Subject: Self-cleaning cat litter box

Hello,

We sell pet products under our own brand and want a self-cleaning cat litter box for owners who are out all day. After each visit it should remove the clumps, store them without smell and leave a level bed. We plan 30,000 a year.

It must suit cats up to 10 kg and hold 4 kg of our clumping litter, with grains up to 5 mm. We want at least 40 L of room for the cat, an entrance at least 180 mm across, and a step in of no more than 180 mm, because older cats refuse high ones. It should store 3 kg of waste between emptyings and finish a cleaning within three minutes.

It stands in bathrooms and hallways, so please stay within 540 mm wide, 620 mm deep and 550 mm high. One person carries it upstairs: 11 kg at most, empty.

Safety decides whether we sell it at all. It must not start with a cat inside or at the entrance, must stop if one arrives, and must not shift under a cat that moves about. No paw or finger may reach the moving drive in use. Owners also want the cat's weight at each visit, to 0.1 kg.

Everything that litter and urine touch must come apart for washing without tools, and nothing electrical may go into the sink. Power comes from the adapter we already stock: 12 V, 1 A, with a 5.5 x 2.1 mm plug.

The box is made for us under contract by a moulder of household plastics. Their tools can have at most two moving side cores and no collapsing cores. Assembly is by hand at benches, so keep the kinds of screw few. We need an ex-works cost of about 80 euros.

Kind regards,
Product manager, home and pets

# The design

## What the brief fixes

- **Weight on the feet.** Box 9.7 kg, cat 10, litter 4 and waste 3.5 make 27.2 kg. If two feet carry it all, each takes 13.6 kg, or 133 N.
- **Weight that turns.** The drum is about 6.4 kg (estimate). With litter and waste that is 13.9 kg, or 136 N. The cat must never be inside while it turns.
- **Low entrance.** The 180 mm step governs the height of everything under the cat.

## Getting the clumps out, and where they go

| Choice | Alternative | Why it loses |
|---|---|---|
| Turning drum with a sieve | Motor-driven rake in a tray | The rake and its drive work in wet litter, among the parts that must be washed |
| Bin inside the drum | Drawer under the drum | 3 kg of waste is about 3.5 L; on 300 x 300 mm that is 39 mm, with walls 45 mm. The step grows from 156 to 201 mm |
| Drum is the outside | Fixed outer hood | 0.59 m² x 3 mm x 1.05 g/cm³ = 1.9 kg, which makes 11.6 kg |
| Ring gear on the drum's back | Driven rollers | 12.9 N m at 240 mm is 54 N. Two rollers press with 83 N, so friction would have to be 0.65 on a wet shell |
| Ring gear | Motor on the drum's axis | It must give 12.9 N m itself and sit 257 mm up |

The drum is 480 mm across. Taken as a plain cylinder it holds π x 2.365² x 3.96 dm = 70 L, and about 45 L are left under the partition, 4.5 of them for the litter (estimates). Its lowest point is 17 mm above the ground: 7 mm under the floor, 3 mm floor, 1 mm air, 3 mm cradle and 3 mm running gap. The entrance has a radius of 101 mm, so the step is 257 - 101 = 156 mm.

## One motor, and gravity for the rest

As the drum turns, litter runs through the sieve into a side pocket. The sieve has 7 mm slots for the 5 mm grains. Clumps slide over the partition into the bin, and the drum turns back to level the bed. A full turn the other way is meant to empty the litter into the bin.

The cost aim rules out more motors, so sieve and waste flap swing by weight. The flap is 85 x 225 x 3.5 mm of PP, about 61 g, and pulls with 0.59 N x 42.5 mm = 25 N mm. Its spring gives 17 N mm shut and 20 open, so the flap opens only near the bottom and closes on the way back, before the waste slides.

## Turning a full drum

At worst, waste asks 6.3 N m, litter 4.5 and the rollers 2.1: 12.9 N m. A 16-tooth pinion drives 160 teeth of module 2.5. At 90 % efficiency the motor's 1.55 N m becomes 14 N m. The current limit of 0.77 A allows 2 N m, or 18 N m at the drum, and draws 9.2 W of the adapter's 12.

- **Teeth.** 1.55 N m / 20 mm = 78 N. On 14 mm of acetal with a form factor of 0.45 that is about 5 MPa.
- **Holding.** A 10 kg cat 160 mm off centre makes 15.7 N m, or 1.6 N m at the pinion; a full bin on the same side adds about 0.4. The worm gearbox must hold this without a brake. Backlash is 0.8 mm at the pitch circle.
- **Rollers.** With the cat's whole weight on the entrance ring, a front roller takes 121 N. On a 16.6 mm span its 5 mm pin sees 121 x 16.6 / 4 / 12.3 = 41 MPa.
- **Rear support.** Its slot takes the gears' side force and the end drift. The journal floats 1.1 mm up and down, so the rollers alone set the height. If it took the peak tooth load of 100 N, 125 mm above the deck, each of the two screws on the pulled side would see about 50 N.

## A drum that can be moulded and washed

A closed barrel would need a collapsing core. It is therefore split through its axis, with the seam tilted 30 degrees. The upper shell laps 6 mm inside the lower, so urine runs back in. Ribs behind the lap make both edges move together over a roller. The entrance collar's 25 degree bayonet clamps the front, and the ring gear ties the rear.

| Pieces | Material | Process and what it asks |
|---|---|---|
| Shells, lid, partition, sieve, bin, bag frame, flap, liner frame | PP, for urine and low mass | Injection moulded; draft, side pins for hinge holes |
| Base floor and top, feet, cell holders, hood, rear support, ring, collar | ABS, for stiffness | Injection moulded; filleted roots, base parted at its widest line |
| Ring gear, rollers, journal cap | Acetal, for running dry | Injection moulded |
| Retainer | PA6, for its catches | Injection moulded as one outline |
| Floor liner | TPE | Moulded onto its frame and round a steel weight |
| Liner weight; motor bracket | Mild steel S235; galvanised steel DX51D | Stamped |
| Pinion | Sintered stainless steel | Teeth and flatted bore straight from the die |
| Buttons, light shield | Silicone | Pressed in a mould |
| Lenses, light pipes | PC | Injection moulded |
| Odour seal; flap spring | Foam; stainless spring steel 301 | Die cut; coiled |
| Boards | FR4 | Etched and assembled |

At 30,000 a year these tools pay. Bought parts are the gear motor, load cells, magnets, roller and hinge pins, thumb screws with inserts, pads, switches, washers, socket, plugs and screws.

## Knowing where the cat is

A 50 kg load cell stands over each foot, so one set of parts weighs the cat, sees it enter and follows the waste. An infrared sensor in the front watches the entrance for a cat whose weight is not on the box. Two magnets on the ring gear mark home and dump; other angles are timed, which saves an encoder. A magnet in the bin's lid is read in a 62 degree swing before each cycle.

Either button cuts the motor's supply by wire. So does a timer, if the controller stops reading the scale.

The cradle has no drain tray and is wiped with the drum out, which leaves the pinion bare. The owner unplugs the box first, but that can be forgotten. The timer therefore gets its own supply through a sealed reed switch under the deck, which only a magnet on the seated gear hood closes. At 28 mm this magnet gives 6 mT. The ring gear's magnets can take 1.3 of that at home and 3 as they pass, which leaves 3, and the switch needs about 2. It opens once the hood is lifted some 25 mm, or 35 mm if the gear's magnets are poled to help it (estimates).

The drum carries nothing electrical, so no cable crosses a joint. The panel's lead and those of the front load cells lie in slots of the floor's ribs, and every lead ends in a keyed plug. Only the two Hall leads have like plugs on the main board, with the same pins.

## Putting it together, taking it apart

1. Fit feet, cells, holders, rollers, drive and main board into the floor. Plug in the leads and close the top.
2. Screw on the rear support.
3. Fit liner and partition into their shells, close them, then add ring, gear, hood, bin and lid.
4. Lower the drum into mesh and snap in the retainer.

The maker needs two lengths of 3.5 mm self-tapping screw, one 2.9 mm size, the motor's M4 screws and the thumb screws. Two of these sizes also come in stainless steel, for wet places. To wash, the owner unplugs the box, pinches the retainer, lifts out the drum, twists off the ring and undoes seven thumb screws.

## Check against the brief

| Target | Verdict |
|---|---|
| 540 x 620 x 550 mm | Met: 480 x 548 x 497 |
| 11 kg | Met: 9.7 kg |
| 10 kg cat, 4 kg litter | Met for roller pins, at 41 MPa where their 304 steel yields at about 205, and for cells, at 13.6 of 50 kg; drive, shells and base to be tested |
| 40 L of room | Not shown: 45 L less 4.5 of litter is 40.5, too close for an estimate. The room above the litter must be measured in the model; if it is short, the partition's roof must rise |
| Entrance 180 mm, step 180 mm | Met: 202 and 156 mm |
| 5 mm grains | Met: 7 mm slots |
| 3 kg of waste | 3.5 kg estimated; to be tested |
| Three minutes | Met: 724 degrees at 5.5 degrees/s = 132 s |
| No start with a cat near, stop on arrival | Missed at the entrance, where the infrared sensor can overlook a dark cat on a pale floor; for a cat whose weight is on the box, to be tested |
| No shift under a cat | To be tested on the worm; missed by the 0.8 mm of backlash that remains, or 0.8 x 240 / 200 = 1 mm at the drum's skin. The gearbox's own play adds to this and must be measured |
| No reach to the drive | Hood over the teeth, 3 mm round the drum, no supply to the motor with the drum out; to be tested |
| Weight to 0.1 kg | To be tested |
| Odour, level bed | To be tested |
| Washing without tools, no electrics in the sink | Partly missed: the drum opens without tools and carries no electrics, but partition and sieve stay screwed into the upper shell and are rinsed there, the entrance ring stays screwed to its collar, and the waste flap stays pinned to its bag frame. Thumb screws within fingers' reach must hold the partition and the collar, and pins that pull out by hand, but not by the drum's turning, the sieve and flap; this may cost headroom. The cradle, which stray litter reaches, can only be wiped; the buyer must be asked whether that will do |
| 12 V, 1 A, 5.5 x 2.1 mm | Met: 9.2 W for the motor at its limit and about 1.6 W for the electronics make 10.8 of 12 W; the socket fits the plug |
| Side cores | Met: two at most, as for the hinge holes, and one for holes in the sides of shells and base; the split drum needs no collapsing core |
| 80 euros | Not costed; one motor, passive sieve and flap, timed angles and few screw kinds serve it, but the sum must be done before tools are ordered |

Tight margins, to be tested before release:

- The drive has only 1.1 N m in hand at its rated torque with a full bin. If the real load is above 14 N m, the motor's shaft needs an outer bearing.
- Only about 4 L of the 5.5 L bin lie clear of the flap.
- Under a full bin the lid sinks toward the cradle, leaving about 1.2 mm (estimate). If it rubs, the lid's webs must be deeper.

A hazard I don't accept:

- The infrared margin between a pale floor and a dark cat is thin, so the controller learns each floor when the box is plugged in. A cat could still be missed, so a sensor that measures distance, not brightness, must take over behind a window of its own, tested with black fur on a white floor. Its place, its light barrier and a field that covers the whole entrance have to be worked out.

The model that follows has neither this sensor nor the rework for washing yet. Next:

1. Build in and test the cat sensor, and test the hood's switch; release waits for both.
2. Rework the parts to be washed; release waits for this too.
3. Measure the gearbox's play, then ask the buyer whether the whole rocking, 1 mm or more, is tolerable, before the gear's tool is cut.

design.py (build123d, millimetres) builds the pieces and their assembly, and ends with product, the parts list, where each made piece names the folder of its shop programs. Its other words: bodies: what moves as one, the first standing still; joins: how the copies of a body hold; joints: a tree, each at 0 in the pose drawn; holds_by: the pair that keeps a setting, or hand, or load; flexible: thin and springy; stops: copies that meet at the end of a range; couples: gears, screws, belts and cables; springs: their two ends; cables: drawn only; order: each copy with the way it comes from, and how far; show: about six seconds of the product at work; carries: the load of its use; yearly: how many are made in a year; spec: the ratings, loads, sizes and flows of such a product; drives: what moves each axis; tools: tool points with their payload. Part 1 of 3:

FILE: design.py
"""Self-cleaning cat litter box: a drum with sieve, litter pocket and waste bin, turned on four rollers in a weighing base."""
from functools import cache
from math import acos, asin, atan2, cos, degrees, hypot, pi, radians, sin, sqrt, tan

from build123d import *


DRAFT, RIB_DRAFT, SHUT_OFF = 1, 0.5, 4  # the last is the lean where a mould's halves shut on each other
BOSS_D, PILOT_D, SCREW_HOLE_D = 7, 2.9, 3.9  # for 3.5 mm thread-forming screws
SMALL_BOSS_D, SMALL_PILOT_D, BOARD_HOLE_D = 6, 2.4, 3.2  # for the 2.9 mm screws of boards and magnets
TOWER_D, TOWER_TOP = 13, 2.5  # hollow posts that screws go up through
SCREW_LONG, SCREW_SHORT = 13, 9.5
THUMB_D, THUMB_L, THUMB_HEAD_D, THUMB_HEAD_H, THUMB_HOLE_D = 4, 10, 16, 3.5, 4.5  # DIN 653 screws that the owner undoes for washing
INSERT_D, INSERT_L, INSERT_BOSS_D = 5, 8, 10  # their brass inserts
ROOT_FILLET = 0.8  # where ribs and bosses of ABS stand on a wall
GATE_ROOM = 0.8  # for a sprue's stub, where another piece lies close
HINGE_PIN_D, HINGE_PIN_L, PIN_PRESS_D, PIN_FREE_D = 3, 20, 2.92, 3.3  # ISO 8745 grooved pins of sieve and flap

# Drum. Its pieces lie about the y axis, with the seam level and the upper shell at +z.
AXIS_Z = 257
DRUM_R, SHELL = 240, 3.5
FRONT_Y, FRONT_SLOPE, FRONT_ROUND = -212, 25, 40
REAR_Y, REAR_SLOPE, REAR_ROUND = 184, 5, 70
NOSE_SLOPE = 4  # the front wall under the entrance ring
SEAM_TILT, SEAM_GAP = 30, 0.6
LAP_DEPTH, LAP_PLAY, LAP_TAPER = 6, 0.15, 0.2  # the upper shell laps inside the lower
SEAM_RIB_Y, SEAM_RIB_PITCH, SEAM_RIBS, SEAM_RIB, SEAM_RIB_DEEP, SEAM_RIB_RISE = -172, 35, 9, 1.6, 4.8, 9  # they stand behind the lap
HOOP_DEEP, HOOP_TIP, HOOP_ROOT, HOOP_END = 12, 1.6, 2.6, 1.2  # ribs inside the rollers' tracks
FRONT_HOLE_R, FRONT_BORE_R, FRONT_LIP_R, FRONT_LIP_Y = 104.8, 106.6, 109.6, -257.5
LUG_TOP, LUG_WIDE, LUG_T, LUGS = 115, 34, 2.8, 4  # the entrance ring's bayonet

# Entrance ring and its collar
RING_R, RING_WALL = 164, 3
CREST_R, CREST_Y, CREST_ROUND = 147.5, -275.6, 5
THROAT_R, THROAT_Y, THROAT_ROUND = 101, -248, 20
DISH_R, DISH_Y = 104, -268
RING_SCREW_R, RING_SCREW_FIRST, RING_SCREWS, RING_BOSS_Y = 127, 45, 4, -256.6
COLLAR_R, COLLAR_WALL, COLLAR_PLAY, BAYONET_TURN, DETENT = 137, 2.5, 0.15, 25, 0.55

# Drive: spur gears of 20 degrees, 10 to 1
MODULE, GEAR_TEETH, PINION_TEETH, SHIFT, BACKLASH = 2.5, 160, 16, 0.3, 0.5
GEAR_Y, GEAR_FACE, GEAR_WEB = 191.5, 14, 3
GEAR_BACK = GEAR_Y + GEAR_FACE
GEAR_RIM_R = 193.5
HUB_Y, HUB_R, HUB_SCREW_R, HUB_ANGLES, GEAR_RIBS = 212, 74, 56, (35, 145, 225, 315), 6  # uneven, so the gear fits one way
SHOULDER_R, SHOULDER_Y, JOURNAL_R, JOURNAL_Y = 22, 217.6, 15, 246
CAP_T, CAP_REACH = 2.5, 1.3
GEAR_GATE_R, CAP_GROOVE = 8.5, 6  # the ring gear's sprue stands on the journal's end, in a groove of the cap
MAGNET_D, MAGNET_BORE, MAGNET_H, MAGNET_SUNK, MAGNET_R, HALL_ANGLE = 12, 4, 3, 6, 180, 300
WASHER_D, WASHER_BORE, WASHER_T = 7, 3.2, 0.5
LID_TURN, DUMP_TURN, DRUM_RANGE = -62, 275, 360  # degrees from home; the controller sets them, and the drum has no stop
PINION_ANGLE, MESH_PLAY = 18, 0.4  # left of the lowest point; the play takes the drum's run-out
CENTRES = MODULE * (GEAR_TEETH + PINION_TEETH) / 2 + MESH_PLAY
PINION_X, PINION_Z = -CENTRES * sin(radians(PINION_ANGLE)), AXIS_Z - CENTRES * cos(radians(PINION_ANGLE))
PINION_GAP, PINION_FACE, PINION_HUB_D, BOND_GAP = 5, 16, 15, 0.04
MOTOR_Y = 211.5

# Gear hood
HOOD_R, HOOD_WALL, HOOD_YS, HOOD_BACK, HOOD_FLAT_R = 206.6, 2, (184.5, 210.7), 219.9, 80
HOOD_DRAFT = 3  # its mould shuts on this lean where the rim is cut away
HOOD_BORE_R, HOOD_HUB_Y, FINGER_HOLE_D = 16.4, 221.8, 44

# Worm gear motor 58 x 40, 12 V, 10 rpm, 3.5 N m at 1.2 A
GEARBOX_L, GEARBOX_W, GEARBOX_H, GEARBOX_END = 58, 40, 33, 18
CAN_D, CAN_L, BUSH_D = 31.5, 52, 13
SHAFT_D, SHAFT_OUT, SHAFT_FLAT, FLAT_L = 8, 15, 7, 12
MOTOR_HOLES = [(x, y) for x in (-35, 13) for y in (-15, 15)]
MOTOR_SCREW_D, MOTOR_SCREW_L, MOTOR_HOLE_D = 4, 6, 4.4
BRACKET_T, BRACKET_BEND, BRACKET_Z = 1.52, 1.5, 18.2
BRACKET_X, BRACKET_FOOT, BRACKET_HIGH, BRACKET_ROUND = (-43, 36), 32, 50, 3
BRACKET_HOLES = [(-36, 10), (30, 10), (-3, 26)]

# Rear support and its retainer
SUPPORT_Y, SUPPORT_HALF, SUPPORT_TOP_HALF, SUPPORT_RISE, SUPPORT_WALL = (220.5, 246), 52, 34, 25, 2.5
SUPPORT_MID, SUPPORT_FOOT, SUPPORT_FLANGE, GUSSET_YS, GUSSET_HIGH = sum(SUPPORT_Y) / 2, 70, 4, (-11, 0, 11), 40
SUPPORT_FILLET = 1.2  # half its wall
SUPPORT_SCREWS = [(x, SUPPORT_MID + y) for x in (-62, 62) for y in (-5.5, 5.5)]
SADDLE_R, SADDLE_SLOT = JOURNAL_R + 0.4, 0.7  # the rollers alone set the drum's height: the journal floats 1.1 up and down
LATCH_X, LATCH_LEG, LATCH_BARB, LATCH_EAR, RETAINER_WIDE = 22.5, 1.8, 0.8, 20, 13

# Liner: it lies level under the litter
LINER, LINER_RIM, BEAD_HIGH, BEAD_WIDE = 2, -163, 0.9, 3
FRAME_TOP, FRAME_BOTTOM, FRAME_WALL = -159, -178, 2.8
FRAME_INSET = SHELL + LINER + FRAME_WALL
TAB_X, TAB_Z, TAB_WIDE, TAB_YS = 96, -207, 24, (-160, -32, 96)
WEIGHT_W, WEIGHT_L, WEIGHT_T, WEIGHT_ROUND, WEIGHT_Z = 60, 200, 4.76, 12, -232.6
WEIGHT_HOLE_D, WEIGHT_PIN_YS, WEIGHT_KEY_YS = 6, (-75, 75), (-25, 25)

# Partition: the ramp, seat, roof and slide that make the cat room's wall and ceiling
PARTITION, PARTITION_GAP = 3, 0.25
RAMP_FOOT_X = -170.5
SEAT_Z, SEAT_LEFT, SEAT_RIGHT = 104, -167, 66
HINGE_R, SLIDE_LEAN, SLIDE_TOP, HINGE_GAP = 180, 10, 42, 6  # 4.5 L of litter pass under the hinge
BAFFLE_X, BAFFLE_TIP = 84, 1.4  # the litter pocket's end wall
LEDGE_DEEP, LEDGE_TIP, LEDGE_ZS = 16, 1.2, (98, 185)  # the shell's rib that it lies against
MOUTH_X, MOUTH_Y, MOUTH_ROUND = (-22, 52), (-140, 75), 10
TOWERS = [(x, y, z) for x, z in ((-125, 178), (42, 212)) for y in (-196, 130)]
EAR_R, EAR_WIDE, EAR_HIGH, SIEVE_EARS = 4.5, 8, 34, (-205, 150)
GUIDE_X, GUIDE_YS, GUIDE_EDGE = 138, (-248, 195), [(0, 101), (56, 66), (110, 14), (145, 4), (145, -20), (0, -20)]
FUNNEL_X, FUNNEL_YS, FUNNEL_HIGH = -140, (-243, 188), (22, 12)
FIN_EDGE = [(BAFFLE_X, 150), (150, 62, 20), (152, -54), (BAFFLE_X, -54)]

# Sieve
SIEVE, SIEVE_LEAN, SIEVE_SWING = 3, 7, 70
SLOT_W, SLOT_L, SLOT_PITCH, SLOT_ROWS, SLOT_COUNT = 7, 44, 11, (36, 85, 134), 29
KNUCKLE_R, KNUCKLE_WIDE, KNUCKLE_PLAY, CHEEK, LUG_R = 3.6, 12, 1, 3, 36
SIEVE_RIB_YS, SIEVE_RIB, SIEVE_BEAM = (-199, 139), 8, 16

# Waste bin of 5.5 L with bag frame, flap and lid
BIN_X, BIN_Y, BIN_WALL, BIN_ROUND, BIN_DRAFT = (-160, 68), (-162, 97), 2, 20, 1.5
BIN_MID = (sum(BIN_X) / 2, sum(BIN_Y) / 2)
SEAL_T, SEAL_WIDE, SEAL_ROOM, SEAL_RIM = 6, 7, 4, 1.8  # soft foam, squeezed by a third
SEAL_LAND = SEAL_RIM - 0.4  # it is stretched over its rim
SEAL_INSIDE = (MOUTH_X[1] - MOUTH_X[0] + 2 * SEAL_LAND, MOUTH_Y[1] - MOUTH_Y[0] + 2 * SEAL_LAND, MOUTH_ROUND + SEAL_LAND)
BAG_FRAME_Z, BAG_FRAME, BAG_LIP = SEAT_Z + PARTITION + SEAL_ROOM, 2.5, 9
BIN_Z = BAG_FRAME_Z + BAG_FRAME
BAG_PLAY, CURB_OUT = 0.15, 4.5
HOOK_X, HOOK_WIDE, HOOK_LEG, HOOK_HIGH, HOOK_DRAFT = -84, 48, 2.3, 22, 0.6
BARB_WIDE, LEDGE_OUT, LEDGE_HIGH = 32, 0.8, 12
BIN_STEP_X, BIN_STEP_Z, BIN_BEVEL = -126, 153, 8
BIN_R = DRUM_R - SHELL - 0.1
BIN_TOP = BIN_R - GATE_ROOM  # a flat on its crown keeps the sprue's stub off the lid
FLAP, FLAP_X, FLAP_RISE, FLAP_SWING, FLAP_LAP, FLAP_TIP_LAP = 3.5, -30, 5.5, 50, 5, 3
FLAP_PEG_X, FLAP_PEG, FLAP_STUB, FLAP_BORE_L = 13, 4.5, 13, 15
WIRE_D, COIL_R, COIL_PITCH, COIL_TURNS, SPRING_LEG, SPRING_WIND = 0.6, 4.2, 0.7, 14.25, 14, 300
LID_ANGLE, LID_HALF_ANGLE, LID_LEDGE, LID_PLAY, LID_ROUND = 103, 30.5, 4, 0.4, 14
LID_R = DRUM_R - 0.7  # the seal lifts it flush, and under a full bin it still clears the cradle
LID_LEDGE_R = (LID_R + DRUM_R - SHELL) / 2
HATCH_L = BIN_Y[1] - BIN_Y[0] + 12
LID_WEB, LID_WEB_Y, LID_WEB_Z, LID_BEAM_X, LID_BEAM_Z = 2, HATCH_L / 2 - 3.5, 208, -110, 184
TONGUE_YS, TONGUE_WIDE, TONGUE_REACH, TONGUE = (-90, 0, 90), 36, 6.5, 3.2
BAR_L, BAR_DEEP, BAR, BAR_GAP, BAR_TIE = 140, 18, 3, 5.5, 33
CATCH_WIDE, CATCH_BARB, CATCH_SUNK = 22, 3.5, 3.3
NICHE_X, NICHE_Y, NICHE_WIDE, NICHE_Z, NICHE_HIGH, NICHE_WALL = -166, 29, 26, 142, 40, 2.5
TIE_AT = (-174, BIN_MID[1] + NICHE_Y, 118)
SILL_X, SILL_TIP = -171, 1.4
LID_MAGNET_D, LID_MAGNET_BORE, LID_MAGNET_H, LID_MAGNET_AT = 20, 4.2, 5, (-97, -35, 208)

# Base
BASE_W, BASE_L, BASE_CORNER, BASE_WALL = 480, 546, 88, 3  # the sides bulge with the corners' radius
FLOOR_Z, WAIST_Z, DECK_Z = 7, 74, 132
FLOOR_ROUND, DECK_ROUND = 7, 4.5
WAIST_GAP, BASE_LAP = 0.4, 3
BASE_LIP, BASE_TONGUE, BASE_ROOM, BASE_LAND = 1.2, 1.4, 1.1, 15  # the room on each side takes what the two mouldings scatter
CENTRING_AT, CENTRING_D, CENTRING_LEAD, CENTRING_PLAY = (-50, 50), 0.8, 14, 0.1  # ribs near the middle of each side, where the wall gives
BASE_FILLET = 1.4  # between the walls, inside
CRADLE_GAP, SCOOP_R, SCOOP_BLEND = 3, 168, 16
TROUGH_R, TROUGH_Y, TROUGH_SLOPE = 205, 209, 1.5  # room for the ring gear
DRIVE_WINDOW = ((-91, -23), (189, 215), 76)  # at its top
DRIVE_BAY_XS, DRAIN_XS, DRAIN_Y, DRAIN_W, DRAIN_L = (-110, -16), (-88, -64, -40), 216, 4, 18
CROSS_RIB_YS, END_RIB_YS, LONG_RIBS = (-150, -60, 25, 90), (-225, 170), ((100, -238, 170), (155, -150, 90))
BASE_SCREWS = [(x, y, WAIST_Z) for x in (-190, 190) for y in CROSS_RIB_YS] + [(x, 228, 98) for x in (-145, 145)]
SOUND_SLOTS = [(x, y) for x in (54, 78, 102) for y in (178, 186, 194)]  # by the buzzer
FLOOR_RIB, FLOOR_RIB_Z, CABLE_Z = 1.6, 28, 23
CELL_LEAD_X, CELL_LEAD_D, PANEL_LEAD_X, PANEL_LEAD_D = 177, 2, 170, 3.5
FLOOR_TOP = FLOOR_Z + BASE_WALL

# Rollers
ROLLER_D, ROLLER_WIDE, ROLLER_ANGLE, ROLLER_YS = 25, 12, 35, (-180, 115)
AXLE_D, AXLE_L, ROLLER_BORE, KEEPER_Y = 5, 20, 5.2, 8.7
FORK, FORK_END, FORK_GAP, FORK_L = 2.1, 1.2, 14, 28.8
ROLLER_X = (DRUM_R + ROLLER_D / 2) * sin(radians(ROLLER_ANGLE))
ROLLER_Z = AXIS_Z - (DRUM_R + ROLLER_D / 2) * cos(radians(ROLLER_ANGLE))
ROLLERS = [(s * ROLLER_X, y, ROLLER_Z) for y in ROLLER_YS for s in (-1, 1)]

# Feet and 50 kg half-bridge load cells
CELLS = [(x, y) for y in (-212, 200) for x in (-172, 172)]
CELL_W, CELL_T, CELL_BUTTON, CELL_POCKET, CELL_Z = 34, 2.5, 5.5, 34.3, 18
HOLDER, HOLDER_SCREW_X = 3, 26
FOOT_D, FOOT_FLANGE_D, FOOT_FLANGE, FOOT_SOLE, PAD_D, PAD_H = 24, 28, 2, 2.5, 20, 5

# Control panel
BUTTON_D, BUTTON_XS, BUTTON_Z, BUTTON_PROUD = 15, (131, 158), 96, 1
LENS_D, LENS_Z = 3, 110
WINDOW_X, WINDOW_W, WINDOW_H = 111, 3.2, 8.5
PIPE_D, PIPE_L, PIPE_ZS, PIPE_ROOM = 2.2, 12.5, (-2.3, 2.3), 1.5  # for the infrared lamp and its receiver
SHIELD_RIM, SHIELD_BORE, SHIELD_CUP, SHIELD_GRIP, SHIELD_SQUEEZE = 0.8, 2.4, 3.4, 0.2, 0.3
SHIELD_BEAD, SHIELD_BEAD_Y, SHIELD_RIDGE, SHIELD_RIDGE_WIDE = 0.5, 1.2, 0.5, 1.2
BUTTON_TILT, LENS_TILT = (degrees(asin((z - WAIST_Z) / BASE_CORNER)) for z in (BUTTON_Z, LENS_Z))  # the wall's lean there
WINDOW_Y, LENS_Y = (BASE_CORNER * (1 - cos(radians(tilt))) - BASE_L / 2 for tilt in (BUTTON_TILT, LENS_TILT))
BUTTON_Y = WINDOW_Y - BUTTON_PROUD
LENS_BACK_Y, LENS_COLLAR, GLUE_GAP = -257.8, 1.8, 0.03
LENS_SEAT_Y, LENS_COLLAR_D = LENS_BACK_Y - LENS_COLLAR, 6
BUTTON_PLAY, BUTTON_BEAD, BUTTON_SOCKET, BUTTON_GRIP = 0.45, 0.9, 2.5, 0.4

# Boards
BOARD_T = 1.6
PANEL_AT, PANEL_SIZE, PANEL_RIBS, PANEL_RESTS = (135, -254.4, 92), (70, 44), (102.5, 168.3), (115, 145)
PANEL_HEADER = (6, -9)
SWITCH_W, SWITCH_H, SWITCH_BODY_H, PLUNGER_D, SWITCH_TRAVEL = 6, 9.5, 3.5, 3.5, 0.25
MAIN_AT, MAIN_SIZE = (82, 223.5, 24), (92, 58)
MAIN_HOLES = [(x, y) for x in (-41.5, 41.5) for y in (-24.5, 17)]
JACK_AT, JACK_AXIS, JACK_FRONT, JACK_HOLE_D = (27, 15.8), 6.5, 13.7, 12
JACK_TABS = [(0, 0, 0), (0, -6, 0), (4.7, -3, 90)]
HEADER_PITCH, HEADER_H, PLUG_H, HEADER_PIN, LEAD_HOLE_D = 2, 6, 8, 0.5, 0.75  # JST PH
MAIN_HEADERS = {"motor": (-33, 25, 2), "cells": (-4, 25, 12), "lid": (-3, -24, 4), "hall": (8, -24, 4), "panel": (25, -24, 8)}  # x, y and ways
CELL_ORDER = (1, 3, 4, 2)  # along their one plug, three ways each
HALL_AT, HALL_SIZE, HALL_HOLES = (90, 225, 106.6), (40, 22), [(-14, -2), (14, -2)]
LID_HALL_AT = (-206, BIN_MID[1] + LID_MAGNET_AT[1], 101.6)
HALL_HEADER, HALL_LEADS = (0, -6), [(x, 8) for x in (-1.27, 0, 1.27)]
HOOD_SWITCH_X, HOOD_SWITCH_YS, HOOD_SWITCH_HIGH = 7.5, (-9.25, 9.25), 8  # a reed switch on the first Hall board
HOOD_MAGNET_AT = (HALL_AT[0] + HOOD_SWITCH_X, 223, DECK_Z - AXIS_Z + LID_MAGNET_D / 2 + 1)  # on the gear hood, above that switch


# ---------------------------------------------------------------- shapes that many pieces share

ALONG_DRUM = Plane(origin=(0, 0, 0), x_dir=(0, 0, 1), z_dir=(-1, 0, 0))  # a sketch's x is the radius, its y the drum's axis
UP, DOWN, FORWARD, BACK = (0, 0, 1), (0, 0, -1), (0, -1, 0), (0, 1, 0)
FAR = 400


def slope(angle):
    return tan(radians(angle))


def polar(r, angle):
    return r * cos(radians(angle)), r * sin(radians(angle))


def to_seam(x, z):
    """A place in the level drum, seen in the tilted frame of its seam."""
    return polar(hypot(x, z), degrees(atan2(z, x)) - SEAM_TILT)


def outline(plane, *corners):
    """A face through the corners; a third number rounds that corner."""
    with BuildSketch(plane) as sketch:
        with BuildLine():
            Polyline(*[c[:2] for c in corners], close=True)
        make_face()
        for c in corners:
            if len(c) > 2:
                fillet(sketch.vertices().sort_by_distance((c[0], c[1], 0))[0], c[2])
    return sketch.sketch


def beside(path, by):
    """The open path moved to its left, with its corner radii."""
    ways = [Vector(b[0] - a[0], b[1] - a[1]).normalized() for a, b in zip(path, path[1:])]
    moved = []
    for c, a, b in zip(path, [ways[0], *ways], [*ways, ways[-1]]):
        shift = Vector(-a.Y - b.Y, a.X + b.X) * (by / (1 + a.dot(b)))
        moved.append((c[0] + shift.X, c[1] + shift.Y, *[r - by * (1 if a.cross(b).Z > 0 else -1) for r in c[2:]]))
    return moved


def turned(*corners):
    """A body round the y axis, from (radius, y) corners."""
    with BuildPart() as body:
        revolve(outline(ALONG_DRUM, *corners), Axis.Y)
    return body.part


def upright(*corners):
    """A body round the z axis, from (radius, z) corners."""
    with BuildPart() as body:
        revolve(outline(Plane.XZ, *corners), Axis.Z)
    return body.part


def along_y(corners, y0=-FAR, y1=FAR):
    """A prism from (x, z) corners."""
    with BuildPart() as body:
        extrude(outline(Plane.XZ.offset(-y0), *corners), amount=y1 - y0, dir=BACK)
    return body.part


def block(xs=(-FAR, FAR), ys=(-FAR, FAR), zs=(-FAR, FAR)):
    with BuildPart() as body:
        with Locations((sum(xs) / 2, sum(ys) / 2, sum(zs) / 2)):
            Box(xs[1] - xs[0], ys[1] - ys[0], zs[1] - zs[0])
    return body.part


def pad(xs, ys, z0, z1, r=0, draft=DRAFT):
    """A block with corners of radius r that narrows from z0 to z1."""
    with BuildPart() as body:
        for z, less in ((z0, 0), (z1, abs(z1 - z0) * slope(draft))):
            with BuildSketch(Plane.XY.offset(z)):
                with Locations((sum(xs) / 2, sum(ys) / 2)):
                    size = xs[1] - xs[0] - 2 * less, ys[1] - ys[0] - 2 * less
                    RectangleRounded(*size, r - less) if r else Rectangle(*size)
        loft(ruled=True)
    return body.part


def rib(a, b, tip_z, root_z, tip):
    """A wall from a to b that thickens from its tip to its root."""
    half = hypot(b[0] - a[0], b[1] - a[1]) / 2
    with BuildPart() as body:
        with Locations(Location(((a[0] + b[0]) / 2, (a[1] + b[1]) / 2, 0), degrees(atan2(b[1] - a[1], b[0] - a[0])))):
            add(pad((-half, half), (-tip / 2, tip / 2), tip_z, root_z, draft=-RIB_DRAFT))
    return body.part


def post(at, way, d, length, draft=DRAFT):
    """A boss or core pin of diameter d at its tip, which widens along the way."""
    with BuildPart() as body:
        with Locations(Plane(origin=at, z_dir=way).location):
            ends = (Align.CENTER, Align.CENTER, Align.MIN)
            Cone(d / 2, d / 2 + length * slope(draft), length, align=ends) if draft else Cylinder(d / 2, length, align=ends)
    return body.part


def pilot(at, way, depth, d=PILOT_D, draft=RIB_DRAFT + 0.1):
    """A cored hole with a lead-in: tapered for a screw, straight for a pin."""
    with BuildPart() as body:
        with Locations(Plane(origin=at, z_dir=way).location):
            add(upright((0, 0), (d / 2 + 0.4, 0), (d / 2, 0.5), (d / 2 - depth * slope(draft), depth), (0, depth)))
    return body.part


def rooted(shape, z, xs, ys):
    """Ribs and bosses on a patch of the wall whose face lies at z, with a fillet round their roots."""
    with BuildPart() as body:
        add(block(xs, ys, (z - 1, z)))
        add(shape)
        fillet(body.edges(Select.NEW).group_by(Axis.Z)[-1], ROOT_FILLET)
    return body.part


def cheeks(ys, z, *reach):
    """The room of a hinge lug's two walls, which are thickest at z and taper toward each reach."""
    with BuildPart() as walls:
        for y in (ys[0], ys[1] - CHEEK):
            for by in reach:
                add(pad((-FAR, FAR), (y, y + CHEEK), z, z + by, draft=RIB_DRAFT + 0.1))
    return walls.part


def screw_well(x, y, z):
    """The inside of a hollow tower, through which a screw goes up to z."""
    with BuildPart() as body:
        add(post((x, y, z - TOWER_TOP), DOWN, TOWER_D - 4, min(z, 125)))
        add(post((x, y, z), DOWN, SCREW_HOLE_D, TOWER_TOP, 0))
    return body.part


def spread(span, by):
    return span[0] - by, span[1] + by


def about(middle, half):
    return middle - half, middle + half


def front_y(r):
    return FRONT_Y - (DRUM_R - r) * slope(FRONT_SLOPE)


def nose_y(r, inset=0):
    return front_y(RING_R) - (RING_R - r) * slope(NOSE_SLOPE) + inset / cos(radians(NOSE_SLOPE))


def rear_y(r, inset=0):
    return REAR_Y + (DRUM_R - r) * slope(REAR_SLOPE) - inset / cos(radians(REAR_SLOPE))


def drum_path(inset, front_r=20, rear_r=10):
    skin = [(20, nose_y(20)), (RING_R, front_y(RING_R)), (DRUM_R, FRONT_Y, FRONT_ROUND), (DRUM_R, REAR_Y, REAR_ROUND), (20, rear_y(20))]
    return [(front_r, nose_y(front_r, inset)), *beside(skin, inset)[1:-1], (rear_r, rear_y(rear_r, inset))]


@cache
def drum_body(inset):
    """The solid drum, so far inside its skin."""
    path = drum_path(inset)
    return turned((0, path[0][1]), *path, (0, path[-1][1]))


def barrel(r, y0=-FAR, y1=FAR):
    return turned((0, y0), (r, y0), (r, y1), (0, y1))


def tooth_outline(teeth, shift, z, less, first):
    """An involute wheel's face at height z, thinned by less all round; a tooth points at the angle first."""
    pitch_r = MODULE * teeth / 2
    base_r = pitch_r * cos(radians(20))
    root_r, tip_r = pitch_r + MODULE * (shift - 1.25) - less, pitch_r + MODULE * (shift + 1) - less
    thick = MODULE * (pi / 2 + 2 * shift * slope(20)) - BACKLASH / 2 - 2 * less
    involute = lambda r: tan(acos(base_r / r)) - acos(base_r / r)
    half = lambda r: degrees(thick / 2 / pitch_r + involute(pitch_r) - involute(max(r, base_r)))
    start_r = max(root_r, base_r)
    radii = start_r, (start_r + tip_r) / 2, tip_r
    edges = []
    for k in range(teeth):
        mid, step = first + 360 * k / teeth, 360 / teeth
        at = lambda r, angle: (*polar(r, mid + angle), z)
        rise, fall = [at(r, -half(r)) for r in radii], [at(r, half(r)) for r in radii[::-1]]
        edges += [Edge.make_three_point_arc(*rise), Edge.make_line(rise[2], fall[0]), Edge.make_three_point_arc(*fall)]
        gap = [fall[2], at(root_r, half(root_r) + 0.06 * step), at(root_r, 0.94 * step - half(root_r)), at(start_r, step - half(start_r))]
        gap = gap if start_r > root_r else [gap[0], gap[3]]
        edges += [Edge.make_line(a, b) for a, b in zip(gap, gap[1:])]
    return Face(Wire(edges))


def wheel(teeth, shift, z0, z1, first):
    """A toothed wheel whose flanks are drafted from z0 to z1."""
    with BuildPart() as body:
        loft([tooth_outline(teeth, shift, z0, 0, first), tooth_outline(teeth, shift, z1, abs(z1 - z0) * slope(RIB_DRAFT + 0.1), first)], ruled=True)
    return body.part


# ---------------------------------------------------------------- drum

HINGE_AT = to_seam(HINGE_R, 0)
LID_PLACE = Pos(0, BIN_MID[1], 0) * Rot(0, 90 - LID_ANGLE, 0)
LEVEL = Rot(0, SEAM_TILT, 0)  # turns what is level into the seam's frame
RING_SCREW_AT = [polar(RING_SCREW_R, RING_SCREW_FIRST + 360 * k / RING_SCREWS) for k in range(RING_SCREWS)]
HUB_SCREW_AT = [polar(HUB_SCREW_R, angle) for angle in HUB_ANGLES]
MAGNET_AT = [polar(MAGNET_R, HALL_ANGLE - SEAM_TILT + turn) for turn in (0, DUMP_TURN)]
HUB_BOSS_Y, MAGNET_Y, COLLAR_Y = HUB_Y - GEAR_WEB, GEAR_BACK - MAGNET_SUNK, FRONT_LIP_Y + LUG_T + 0.1
LUG_PLACES = [Rot(0, 360 * k / LUGS, 0) for k in range(LUGS)]
HATCH_X, HATCH_Z = polar(DRUM_R - SHELL, 90 - LID_HALF_ANGLE)  # the hatch's inner edges, in the lid's frame
CATCH_X, CATCH_Z = -HATCH_X - 1, HATCH_Z - CATCH_SUNK


@cache
def whole_shell():
    """Both shells as one, with the lip and lugs that the entrance collar grips."""
    outer, inner = drum_path(0, FRONT_LIP_R), drum_path(SHELL, FRONT_HOLE_R)
    back = FRONT_LIP_Y + LUG_T
    lug = turned((FRONT_LIP_R - 2, FRONT_LIP_Y), (LUG_TOP, FRONT_LIP_Y + 0.4), (LUG_TOP, back - 0.3), (FRONT_LIP_R - 2, back)) & block(about(0, LUG_WIDE / 2), zs=(0, FAR))
    with BuildPart() as shell:
        add(turned((FRONT_BORE_R, FRONT_LIP_Y), (FRONT_LIP_R - 0.8, FRONT_LIP_Y), (FRONT_LIP_R, FRONT_LIP_Y + 0.8), *outer,
                   (0, outer[-1][1]), (0, inner[-1][1]), *inner[::-1]))
        add([place * lug for place in LUG_PLACES])
        for x, z in HUB_SCREW_AT:  # they are driven by the ring gear, which ties the shells together at the rear
            add(post((x, HUB_BOSS_Y, z), FORWARD, INSERT_BOSS_D, INSERT_L + 2.5))
            add(pilot((x, HUB_BOSS_Y, z), FORWARD, INSERT_L + 1, INSERT_D, 0), mode=Mode.SUBTRACT)
    return shell.part


def lap_face(root, tip):
    """What lies inside one face of the upper shell's lap, so far inside the skin at its root and its tip."""
    with BuildPart() as body:
        ends = (SEAM_GAP, drum_path(root)), (-LAP_DEPTH, drum_path(tip))
        loft([outline(Plane.XY.offset(z), *path, *[(-x, *rest) for x, *rest in path[::-1]]) for z, path in ends], ruled=True)
    return body.part


def hoops(start, to, grow=0):
    """The ribs inside the rollers' tracks, which thin out toward their ends at the height start."""
    tip, root = DRUM_R - SHELL - HOOP_DEEP - grow, DRUM_R - SHELL + 0.5
    with BuildPart() as ribs:
        for y in ROLLER_YS:
            (a, b), (c, d) = about(y, HOOP_TIP / 2 + grow), about(y, HOOP_ROOT / 2 + grow)
            add(turned((tip, a), (root, c), (root, d), (tip, b)) & rib((-FAR, y), (FAR, y), start, to, HOOP_END + 2 * grow))
    return ribs.part


def hatch(grow, hinge_play=0, lean=LID_ANGLE - 90 + DRAFT):
    """The room that the waste lid takes; the side that its tongues go under has no ledge."""
    with BuildPart() as room:
        for z in (190, 250):
            left, right = -z * slope(LID_HALF_ANGLE) - grow, HATCH_X - hinge_play + (z - HATCH_Z) * slope(lean)
            with BuildSketch(Plane.XY.offset(z)):
                with Locations(((left + right) / 2, 0)):
                    RectangleRounded(right - left, HATCH_L + 2 * grow, LID_ROUND)
        loft(ruled=True)
    return room.part


def niche(wall):
    """Room for a finger beside the lid's catch."""
    return pad((-DRUM_R, BIN_X[0] - 2), about(BIN_MID[1] + NICHE_Y, NICHE_WIDE / 2 + wall), NICHE_Z - wall, NICHE_Z + NICHE_HIGH, draft=-RIB_DRAFT - 0.1)


def niche_side():
    """What lies outside the niche's open edge, which leans toward the bin."""
    return Pos(NICHE_X, 0, NICHE_Z) * Rot(0, SHUT_OFF, 0) * block(xs=(-FAR, 0))


def make_lower_shell():
    wall = DRUM_R - SHELL
    inner = wall - SEAM_RIB_DEEP
    land = [(wall - 0.3, -LAP_DEPTH), (wall - 4.2, -46), (DRUM_R, -46), (DRUM_R, -LAP_DEPTH)]  # a flat under the seam's ribs
    finger = [(inner, SEAM_RIB_RISE), (inner - 0.7, -56), (wall - 3.5, -52), (wall + 1, -LAP_DEPTH - 1), (wall - 0.15, -LAP_DEPTH - 1),
              (wall - 0.25, SEAM_RIB_RISE - 5), (wall - 2.5, SEAM_RIB_RISE)]
    with BuildPart() as shell:
        add(whole_shell())
        add(hoops(-LAP_DEPTH, -DRUM_R) & block(xs=(TAB_X, FAR)))
        add(rib((TAB_X, ROLLER_YS[0] - 2), (TAB_X, ROLLER_YS[1] + 2), TAB_Z - 6, -DRUM_R, 1.8) & drum_body(SHELL / 2))  # ties them to the bosses
        add([along_y([(side * x, z) for x, z in land]) & drum_body(SHELL / 4) for side in (-1, 1)])
        split(bisect_by=Plane.XY, keep=Keep.BOTTOM)
        add(drum_body(SHELL / 2) & block(zs=(-LAP_DEPTH, FAR)), mode=Mode.SUBTRACT)
        for side in (-1, 1):  # with the lap they make a groove, so that neither edge gives way without the other
            room = along_y([(side * x, z) for x, z in finger])
            add([rib((0, y), (side * DRUM_R, y), SEAM_RIB_RISE, -60, SEAM_RIB) & room for y in (SEAM_RIB_Y + SEAM_RIB_PITCH * k for k in range(SEAM_RIBS))])
        for y in TAB_YS:  # bosses for the liner frame
            add(post((TAB_X, y, TAB_Z), DOWN, INSERT_BOSS_D, 20) & drum_body(SHELL / 2))
            add(pilot((TAB_X, y, TAB_Z), DOWN, INSERT_L + 0.6, INSERT_D, 0), mode=Mode.SUBTRACT)
    return shell.part


def make_upper_shell():
    face = BAFFLE_X - BAFFLE_TIP / 2 - (DRUM_R - SHELL - LEDGE_ZS[0]) * slope(RIB_DRAFT) - 0.1  # the litter presses the baffle on it
    seat = [(-HATCH_X - 0.1, HATCH_Z + 0.2), (CATCH_X, CATCH_Z), (CATCH_X - CATCH_BARB - 3, CATCH_Z), (CATCH_X - CATCH_BARB, HATCH_Z)]
    with BuildPart() as shell:
        add(whole_shell())
        split(bisect_by=Plane.XY.offset(SEAM_GAP), keep=Keep.TOP)
        lap = lap_face(SHELL / 2 + LAP_PLAY, SHELL / 2 + LAP_PLAY + LAP_TAPER) - lap_face(SHELL - 0.05, SHELL - 0.05 - LAP_TAPER)
        add([lap - barrel(FRONT_LIP_R - 2, y1=0), hoops(-LAP_DEPTH, DRUM_R)])
        # this ledge closes the litter pocket along the crown and both ends, and stiffens the hatch's edge
        ledge = rib((face - LEDGE_TIP / 2, -FAR), (face - LEDGE_TIP / 2, FAR), LEDGE_ZS[0], DRUM_R, LEDGE_TIP) & drum_body(SHELL / 2)
        add(ledge - (drum_body(SHELL + LEDGE_DEEP) & block(zs=(0, LEDGE_ZS[1]))))
        add(LID_PLACE * hatch(0), mode=Mode.SUBTRACT)
        add(LID_PLACE * (hatch(LID_LEDGE) - block((-FAR, 0), about(0, BAR_L / 2 + BAR))) - barrel(LID_LEDGE_R), mode=Mode.SUBTRACT)
        add(LID_PLACE * along_y(seat, *about(0, CATCH_WIDE / 2 + 1.5)))  # a square seat for the lid's barb
        add(niche(NICHE_WALL) & niche_side() & drum_body(SHELL / 2 + 0.2))
        add(post(TIE_AT, UP, TOWER_D - 1, NICHE_Z - TIE_AT[2] - 1))  # a screw in the niche ties the catch's seat to the partition
        # a sill from hoop to hoop carries the catch's pull, so that a full bin doesn't lift the hatch's edge
        add(rib(*[(SILL_X, y) for y in ROLLER_YS], TIE_AT[2], DRUM_R, SILL_TIP) & drum_body(SHELL / 2))
        add([niche(0), Pos(0, 0, TOWER_TOP) * post(TIE_AT, UP, TOWER_D - 5, 25), post(TIE_AT, UP, SCREW_HOLE_D, TOWER_TOP, 0)], mode=Mode.SUBTRACT)
        for x, y, z in TOWERS:  # bosses for the partition
            add(post((x, y, z), UP, BOSS_D, 40, RIB_DRAFT) & drum_body(SHELL / 2))
            add(pilot((x, y, z), UP, 19), mode=Mode.SUBTRACT)
    return shell.part


TONGUE_PLACE = Pos(HATCH_X, 0, HATCH_Z) * Rot(0, LID_HALF_ANGLE, 0)


def make_waste_lid():
    # three tongues go under the hatch's upper edge; the catch at the lower edge is a bar that is stiff against the bin's weight
    # and gives sideways to a finger with about 18 N
    ledge_r, face = LID_LEDGE_R + 0.05, 0.2 - HATCH_X
    top = sqrt(DRUM_R ** 2 - face ** 2)
    with BuildPart() as lid:
        add((barrel(LID_R) - barrel(ledge_r)) & hatch(LID_LEDGE - LID_PLAY, LID_PLAY, DRAFT))
        add((barrel(ledge_r + 0.5) - barrel(DRUM_R - SHELL)) & hatch(-LID_PLAY, LID_PLAY, DRAFT))
        add(block((-FAR, face + BAR + BAR_GAP), about(0, BAR_L / 2 + BAR + LID_PLAY)), mode=Mode.SUBTRACT)
        with BuildPart(mode=Mode.PRIVATE) as catch:
            add(pad((face, face + BAR), about(0, BAR_L / 2 + BAR), top + 2, top - BAR_DEEP, draft=RIB_DRAFT + 0.1))
            web = along_y([(face + 1, top - BAR_DEEP), (LID_BEAM_X + 2, top - BAR_DEEP), (LID_BEAM_X + BAR_TIE, DRUM_R - 9), (face + 1, DRUM_R - 9)])
            for side in (-1, 1):
                add(pad((-FAR, 0), about(side * (BAR_L + BAR) / 2, BAR / 2), DRUM_R - 8, top - BAR_DEEP, draft=RIB_DRAFT) & web)
            add(barrel(LID_R), mode=Mode.INTERSECT)
            tip, barb = CATCH_X - CATCH_BARB, CATCH_Z - 0.1
            add(along_y([(face + 1, barb), (tip, barb), (tip + 0.05, barb - 1.2), (face + 1, top - BAR_DEEP)], *about(0, CATCH_WIDE / 2)))
        add(catch.part)
        tongue = [(-7, 1), (-2, 1), (-0.35, -0.15), (TONGUE_REACH - 1.5, -0.2), (TONGUE_REACH, -1), (TONGUE_REACH, -TONGUE), (-3.6, -TONGUE)]
        add([TONGUE_PLACE * along_y(tongue, *about(y, TONGUE_WIDE / 2)) for y in TONGUE_YS])
        with BuildPart(mode=Mode.PRIVATE) as webs:  # they keep the arch from closing up under the bin and drawing the barb
            side = along_y([(LID_BEAM_X, LID_BEAM_Z + 1), (HATCH_X, LID_WEB_Z), (HATCH_X, DRUM_R), (LID_BEAM_X, DRUM_R)])
            add([rib((-DRUM_R, y), (DRUM_R, y), LID_BEAM_Z, DRUM_R, LID_WEB - 0.6) & side for y in (-LID_WEB_Y, LID_WEB_Y)])
            add(rib((LID_BEAM_X, -LID_WEB_Y - 1.2), (LID_BEAM_X, LID_WEB_Y + 1.2), LID_BEAM_Z, DRUM_R, LID_WEB))
            add(barrel(DRUM_R - SHELL + 0.5), mode=Mode.INTERSECT)
        add(webs.part)
        add(post(LID_MAGNET_AT, UP, BOSS_D + 1, 14) & barrel(DRUM_R - SHELL / 2))
        add(pilot(LID_MAGNET_AT, UP, SCREW_LONG - LID_MAGNET_H + 0.6), mode=Mode.SUBTRACT)
    return lid.part


def ring_path(inset):
    skin = [(THROAT_R, THROAT_Y), (DISH_R, DISH_Y, THROAT_ROUND), (CREST_R, CREST_Y, CREST_ROUND), (RING_R, front_y(RING_R) - 2.5), (RING_R, front_y(RING_R))]
    return [(THROAT_R + inset, THROAT_Y), *beside(skin, inset)[1:-1], (RING_R - inset, nose_y(RING_R - inset))]


def make_entrance_ring():
    with BuildPart() as ring:
        add(turned(*ring_path(0), *ring_path(RING_WALL)[::-1]))
        for x, z in RING_SCREW_AT:
            add(post((x, RING_BOSS_Y, z), FORWARD, BOSS_D - 0.4, 13.8, RIB_DRAFT))
            add(pilot((x, RING_BOSS_Y, z), FORWARD, 11.8), mode=Mode.SUBTRACT)
    return ring.part


def make_entrance_collar():
    # screwed into the entrance ring: it holds the lips of both shells shut, and a twist locks it behind their lugs
    bore, back, half = FRONT_LIP_R + COLLAR_PLAY, COLLAR_Y + COLLAR_WALL, LUG_WIDE / 2 + 0.2
    way_in = Rot(0, BAYONET_TURN, 0) * (barrel(LUG_TOP + 0.6) & block(about(0, half + 1), zs=(0, FAR)))
    with BuildPart(mode=Mode.PRIVATE) as stops:  # each lug lies between a post and a ridge that it clicks over
        add(block((-half - 3, -half), (COLLAR_Y - 2.4, COLLAR_Y + 1), (0, FAR)))
        extrude(outline(Plane.XY, (half - 1.6, COLLAR_Y + 1), (half + 0.9, COLLAR_Y - DETENT), (half + 1.7, COLLAR_Y - DETENT), (half + 8, COLLAR_Y + 1)), amount=FAR, dir=UP)
        add(barrel(LUG_TOP + 1) - barrel(bore + 0.3), mode=Mode.INTERSECT)
    with BuildPart() as collar:
        add(turned((bore, COLLAR_Y), (COLLAR_R, COLLAR_Y), (COLLAR_R, back), (bore + 0.8, back), (bore, back - 0.8)))
        add([place * stops.part for place in LUG_PLACES])
        add([place * way_in for place in LUG_PLACES], mode=Mode.SUBTRACT)
        for x, z in RING_SCREW_AT:  # sockets that go over the ring's bosses, with wells for the screws' heads
            add(post((x, RING_BOSS_Y - 2, z), BACK, 11, COLLAR_Y - RING_BOSS_Y + 3))
            add(pilot((x, RING_BOSS_Y - 2, z), BACK, 2, BOSS_D - 0.1), mode=Mode.SUBTRACT)
            add(post((x, RING_BOSS_Y + COLLAR_WALL, z), BACK, 7.6, 10), mode=Mode.SUBTRACT)
            add(post((x, RING_BOSS_Y, z), BACK, SCREW_HOLE_D, 10, 0), mode=Mode.SUBTRACT)
    return collar.part


def gear_path(inset):
    """The ring gear's back, from its web to its journal."""
    return beside([(GEAR_RIM_R + 1, GEAR_BACK), (HUB_R + 0.15, GEAR_BACK), (HUB_R, HUB_Y), (SHOULDER_R + 0.2, HUB_Y), (SHOULDER_R, SHOULDER_Y),
                   (JOURNAL_R + 0.12, SHOULDER_Y), (JOURNAL_R - 0.12, JOURNAL_Y), (0, JOURNAL_Y)], inset)


def make_ring_gear():
    # on the bosses of both shells, with the journal that runs in the rear support
    web = GEAR_BACK - GEAR_WEB
    with BuildPart() as gear:
        add(Rot(-90, 0, 0) * wheel(GEAR_TEETH, -SHIFT, GEAR_Y, GEAR_BACK, 90 + SEAM_TILT + 180 / GEAR_TEETH))
        add(turned((0, GEAR_Y), (GEAR_RIM_R, GEAR_Y), (GEAR_RIM_R - 0.3, GEAR_BACK), (0, GEAR_BACK)), mode=Mode.SUBTRACT)
        with BuildPart() as centre:
            add(turned(*gear_path(0), *gear_path(GEAR_WEB)[::-1]))
            add(turned((80, web), (80.1, rear_y(80.1)), (82.4, rear_y(82.4)), (82.5, web)))  # the land that steadies it on the shells
            add(post((0, JOURNAL_Y - SCREW_LONG, 0), BACK, BOSS_D, SCREW_LONG - 1))
            add(pilot((0, JOURNAL_Y, 0), FORWARD, SCREW_LONG - 1.8), mode=Mode.SUBTRACT)
            for x, z in HUB_SCREW_AT:
                add(post((x, web + 1, z), BACK, INSERT_BOSS_D + 4.4, HUB_BOSS_Y - web))
                add(pilot((x, web + 1, z), BACK, HUB_BOSS_Y - web - 1, INSERT_BOSS_D + 0.5), mode=Mode.SUBTRACT)
                add(post((x, web, z), BACK, THUMB_HOLE_D, 12, 0), mode=Mode.SUBTRACT)
            for k in range(GEAR_RIBS):
                with Locations(Rot(0, 360 * k / GEAR_RIBS + 12, 0) * Rot(-90, 0, 0)):
                    add(rib((0, 100), (0, GEAR_RIM_R + 1), GEAR_Y + 1, web + 1, 1.6) - Rot(90, 0, 0) * drum_body(-2.5))
            for x, z in MAGNET_AT:  # each ring magnet lies in a well, under a screw
                add([post((x, MAGNET_Y - 2, z), BACK, MAGNET_D + 4.5, MAGNET_SUNK), post((x, GEAR_Y, z), BACK, SMALL_BOSS_D, MAGNET_Y - GEAR_Y)])
                add(post((x, MAGNET_Y, z), BACK, MAGNET_D + 0.2, MAGNET_SUNK), mode=Mode.SUBTRACT)
                add(pilot((x, MAGNET_Y, z), FORWARD, MAGNET_Y - GEAR_Y, SMALL_PILOT_D), mode=Mode.SUBTRACT)
    return gear.part


def hood_path(inset):
    """The gear hood's outside, from its hub to its rim."""
    edge_r = HOOD_R + (HOOD_YS[1] - HOOD_YS[0]) * slope(HOOD_DRAFT)
    skin = [(SHOULDER_R, HOOD_BACK), (HOOD_FLAT_R, HOOD_BACK), (HOOD_R, HOOD_YS[1], 2 * HOOD_WALL), (edge_r, HOOD_YS[0])]
    return [*beside(skin, -inset)[:-1], (edge_r - inset, HOOD_YS[0])]


def make_gear_hood():
    # it stands on the deck and covers all teeth above it; the journal cap keeps it on the drum, so the drum can't run without it
    front = HOOD_BACK - HOOD_WALL
    with BuildPart() as hood:
        add(turned((HOOD_BORE_R + 0.5, front), (HOOD_BORE_R, front + 0.5), (HOOD_BORE_R, HOOD_HUB_Y), (SHOULDER_R - 1, HOOD_HUB_Y),
                   *hood_path(0), *hood_path(HOOD_WALL)[:0:-1]))
        add(block(zs=(-FAR, DECK_Z - AXIS_Z)), mode=Mode.SUBTRACT)
        # with the drum lifted out, this hole turns over each thumb screw; in use the rear support shuts it
        add(post((0, HUB_Y, -HUB_SCREW_R), BACK, FINGER_HOLE_D, 12, 0), mode=Mode.SUBTRACT)
        # a boss for the magnet without which the motor has no supply
        add(post(HOOD_MAGNET_AT, FORWARD, BOSS_D + 1, 9))
        add(pilot(HOOD_MAGNET_AT, FORWARD, SCREW_LONG - LID_MAGNET_H + 0.6), mode=Mode.SUBTRACT)
    return hood.part


def make_journal_cap():
    # bears on the rear support and keeps the drum from drifting forward
    inner, outer = about(GEAR_GATE_R, CAP_GROOVE / 2)
    groove = [(inner - GATE_ROOM, 0), (inner, GATE_ROOM), (outer, GATE_ROOM), (outer + GATE_ROOM, 0)]
    with BuildPart() as cap:
        add(turned((0, 0), *groove, (JOURNAL_R, 0), (JOURNAL_R + 0.3, -CAP_REACH), (SHOULDER_R, -CAP_REACH), (SHOULDER_R, 1.4, 1),
                   (JOURNAL_R + 1, 1.4), *[(r, y + CAP_T) for r, y in groove[2::-1]], (0, CAP_T)))
        add(post((0, 0, 0), BACK, SCREW_HOLE_D, CAP_T, 0), mode=Mode.SUBTRACT)
    return cap.part


def weight_pocket(grow, z0, z1, draft=0):
    return pad(about(0, WEIGHT_W / 2 + grow), about(BIN_MID[1], WEIGHT_L / 2 + grow), z0, z1, WEIGHT_ROUND + grow, draft)


def make_floor_liner():
    # moulded onto its frame and round its weight, which makes it sag and shed stuck clumps when it is overhead
    with BuildPart() as liner:
        add(drum_body(SHELL))
        add(drum_body(SHELL - BEAD_HIGH) & block(zs=(LINER_RIM - BEAD_WIDE, FAR)))  # a bead that seals on the shell
        split(bisect_by=Plane.XY.offset(LINER_RIM), keep=Keep.BOTTOM)
        add(drum_body(SHELL + LINER) - weight_pocket(LINER + 2, -DRUM_R, WEIGHT_Z + WEIGHT_T + LINER, 8), mode=Mode.SUBTRACT)
        edge = section(drum_body(FRAME_INSET), Plane.XY.offset(FRAME_BOTTOM), mode=Mode.PRIVATE)
        blend = loft([edge, Pos(0, 0, -25) * scale(edge, 0.98, about=edge.center(), mode=Mode.PRIVATE)], ruled=True, mode=Mode.PRIVATE)
        add(drum_body(SHELL + LINER / 2) & block(zs=(FRAME_BOTTOM - 25, FRAME_BOTTOM)) - blend)  # flush with the frame, so that no dirt lodges under it
        add(Pos(0, BIN_MID[1], WEIGHT_Z) * make_liner_weight(), mode=Mode.SUBTRACT)
        for y in WEIGHT_PIN_YS:  # left by the shouldered pins that hold the weight in the mould
            add(post((0, BIN_MID[1] + y, WEIGHT_Z), DOWN, WEIGHT_HOLE_D + 4, 8), mode=Mode.SUBTRACT)
            add(post((0, BIN_MID[1] + y, WEIGHT_Z), UP, WEIGHT_HOLE_D, WEIGHT_T, 0), mode=Mode.SUBTRACT)
    return liner.part


def make_liner_weight():
    with BuildPart() as weight:
        with BuildSketch():
            RectangleRounded(WEIGHT_W, WEIGHT_L, WEIGHT_ROUND)
            with Locations(*[(0, y) for y in WEIGHT_PIN_YS + WEIGHT_KEY_YS]):
                Circle(WEIGHT_HOLE_D / 2, mode=Mode.SUBTRACT)
        extrude(amount=WEIGHT_T)
    return weight.part


def tab_path(rise):
    """A tab of the liner frame, from the band to its screw."""
    foot = to_seam(sqrt((DRUM_R - SHELL - 0.3) ** 2 - FRAME_TOP ** 2), FRAME_TOP - 0.05)
    return beside([foot, (TAB_X - 7, TAB_Z), (TAB_X + 7, TAB_Z)], rise)

def make_liner_frame():
    # the liner is bonded to it all round; three thumb screws hold one side and the ramp the other
    root = Vector(tab_path(0)[0]) + Vector(to_seam(-4, -2.5))
    with BuildPart() as frame:
        add(drum_body(SHELL + LINER) & LEVEL * block(zs=(FRAME_BOTTOM, LINER_RIM + 1)))
        add(drum_body(SHELL + 0.2) & LEVEL * block(zs=(LINER_RIM, FRAME_TOP)))
        add(drum_body(FRAME_INSET), mode=Mode.SUBTRACT)
        for y in TAB_YS:
            add(along_y([*tab_path(0), *tab_path(FRAME_WALL)[::-1], (root.X, root.Y)], y - TAB_WIDE / 2, y + TAB_WIDE / 2))
            add(post((TAB_X, y, TAB_Z), UP, THUMB_HOLE_D, 4, 0), mode=Mode.SUBTRACT)
    return frame.part


def partition_path(rise, past=0):
    """The face toward the cat, from the ramp's foot over the seat and down to the sieve's hinge."""
    slide = lambda up: (HINGE_AT[0] - up * sin(radians(SLIDE_LEAN)), HINGE_AT[1] + up * cos(radians(SLIDE_LEAN)))
    foot, corner = Vector(to_seam(RAMP_FOOT_X, FRAME_TOP)), Vector(SEAT_LEFT, SEAT_Z)
    start = foot + (foot - corner).normalized() * 8
    knee = slide((SLIDE_TOP - HINGE_AT[1]) / cos(radians(SLIDE_LEAN)))
    return beside([(start.X, start.Y), (SEAT_LEFT, SEAT_Z, 8), (SEAT_RIGHT, SEAT_Z, 8), (*knee, 30), slide(HINGE_GAP - past)], rise)


def under_partition(rise):
    path = partition_path(rise)
    return along_y([*path, (0, -DRUM_R)])


def sieve_ears():
    return [(SIEVE_EARS[0] - EAR_WIDE, SIEVE_EARS[0]), (SIEVE_EARS[1], SIEVE_EARS[1] + EAR_WIDE)]


def make_partition():
    top, (hx, hz) = SEAT_Z + PARTITION, HINGE_AT
    curbs, stop = spread(BIN_Y, CURB_OUT), BIN_X[1] + 2
    with BuildPart() as partition:
        add(along_y([*partition_path(0), *partition_path(PARTITION)[::-1]], -260, 220))
        with BuildPart(mode=Mode.PRIVATE) as ribs:
            add(rib((BAFFLE_X, -260), (BAFFLE_X, 220), DRUM_R - SHELL, 70, BAFFLE_TIP) - hoops(0, DRUM_R, 2 * PARTITION_GAP))
            for y in curbs:  # curbs round the bin
                add(rib((BIN_X[0] - 2.5, y), (BAFFLE_X, y), top + 8, 80, 1.6))
            add([rib((x, curbs[0]), (x, curbs[1]), top + 8, 90, 1.6) for x in (BIN_X[0] - 2, stop)])
            for y in spread(BIN_Y, -8):  # the two rails that it lies on
                add(rib((BIN_X[0] - 2, y), (stop, y), BAG_FRAME_Z, 80, 1.8))
            for y in (curbs[0], BIN_MID[1], curbs[1]):  # fins that stiffen baffle, roof and slide
                add(rib((0, y), (HINGE_R, y), FIN_EDGE[0][1], FIN_EDGE[-1][1], 1) & along_y(FIN_EDGE))
            for x, y, z in TOWERS:
                add(post((x, y, z), DOWN, TOWER_D, z - 80))
            add(post(TIE_AT, DOWN, BOSS_D - 0.4, 40, RIB_DRAFT))
            add(under_partition(PARTITION / 2), mode=Mode.SUBTRACT)
        add(ribs.part)
        add(pad(spread(MOUTH_X, SEAL_RIM), spread(MOUTH_Y, SEAL_RIM), top, BAG_FRAME_Z - 1, MOUTH_ROUND + SEAL_RIM))  # the odour seal sits round this rim
        add(pad(MOUTH_X, MOUTH_Y, SEAT_Z - 1, BAG_FRAME_Z, MOUTH_ROUND, -DRAFT), mode=Mode.SUBTRACT)
        for start, end in zip(GUIDE_YS, spread(MOUTH_Y, 3)):  # guides that lead the clumps to the mouth
            add(rib((GUIDE_X, start), (MOUTH_X[1] + 2, end), 0, top, 1.1) & (under_partition(PARTITION / 2) - along_y(GUIDE_EDGE)))
        funnel = along_y([(FUNNEL_X + 1, top), (FUNNEL_X + 4, SEAT_Z - FUNNEL_HIGH[0], 8), (MOUTH_X[0] - 4, SEAT_Z - FUNNEL_HIGH[1], 3), (MOUTH_X[0] - 3, top)])
        for start, end in zip(FUNNEL_YS, spread(MOUTH_Y, 3)):  # and the litter, when the drum turns the other way to empty itself
            add(rib((FUNNEL_X, start), (MOUTH_X[0] - 2, end), SEAT_Z - FUNNEL_HIGH[0], SEAT_Z + 1, 1.4) & funnel)
        ear = [(hx - EAR_R, hz - EAR_R, EAR_R - 0.1), (hx + EAR_R, hz - EAR_R, EAR_R - 0.1), (hx + EAR_R, hz + 1),
               (hx - 3, hz + EAR_HIGH), (hx - EAR_R - 0.6, hz + EAR_HIGH)]
        for y0, y1 in sieve_ears():
            add(along_y(ear, y0 - 1, y1 + 1) & cheeks((y0, y1), hz, 40, -10))
            add(post((hx, y0 - 1, hz), BACK, PIN_PRESS_D, EAR_WIDE + 2, 0), mode=Mode.SUBTRACT)
        add([screw_well(*at) for at in TOWERS] + [pilot(TIE_AT, DOWN, 20)], mode=Mode.SUBTRACT)
        add(drum_body(SHELL + PARTITION_GAP), mode=Mode.INTERSECT)
        add(LEVEL * block(zs=(-FAR, FRAME_TOP)), mode=Mode.SUBTRACT)  # the ramp stands on the liner frame and holds it down
    return partition.part


SIEVE_PLACE = Pos(HINGE_R, 0, 0) * Rot(0, 90 + SIEVE_LEAN, 0)
SIEVE_KNUCKLES = [(SIEVE_EARS[0] + KNUCKLE_PLAY, SIEVE_EARS[0] + KNUCKLE_PLAY + KNUCKLE_WIDE),
                  (SIEVE_EARS[1] - KNUCKLE_PLAY - KNUCKLE_WIDE, SIEVE_EARS[1] - KNUCKLE_PLAY)]
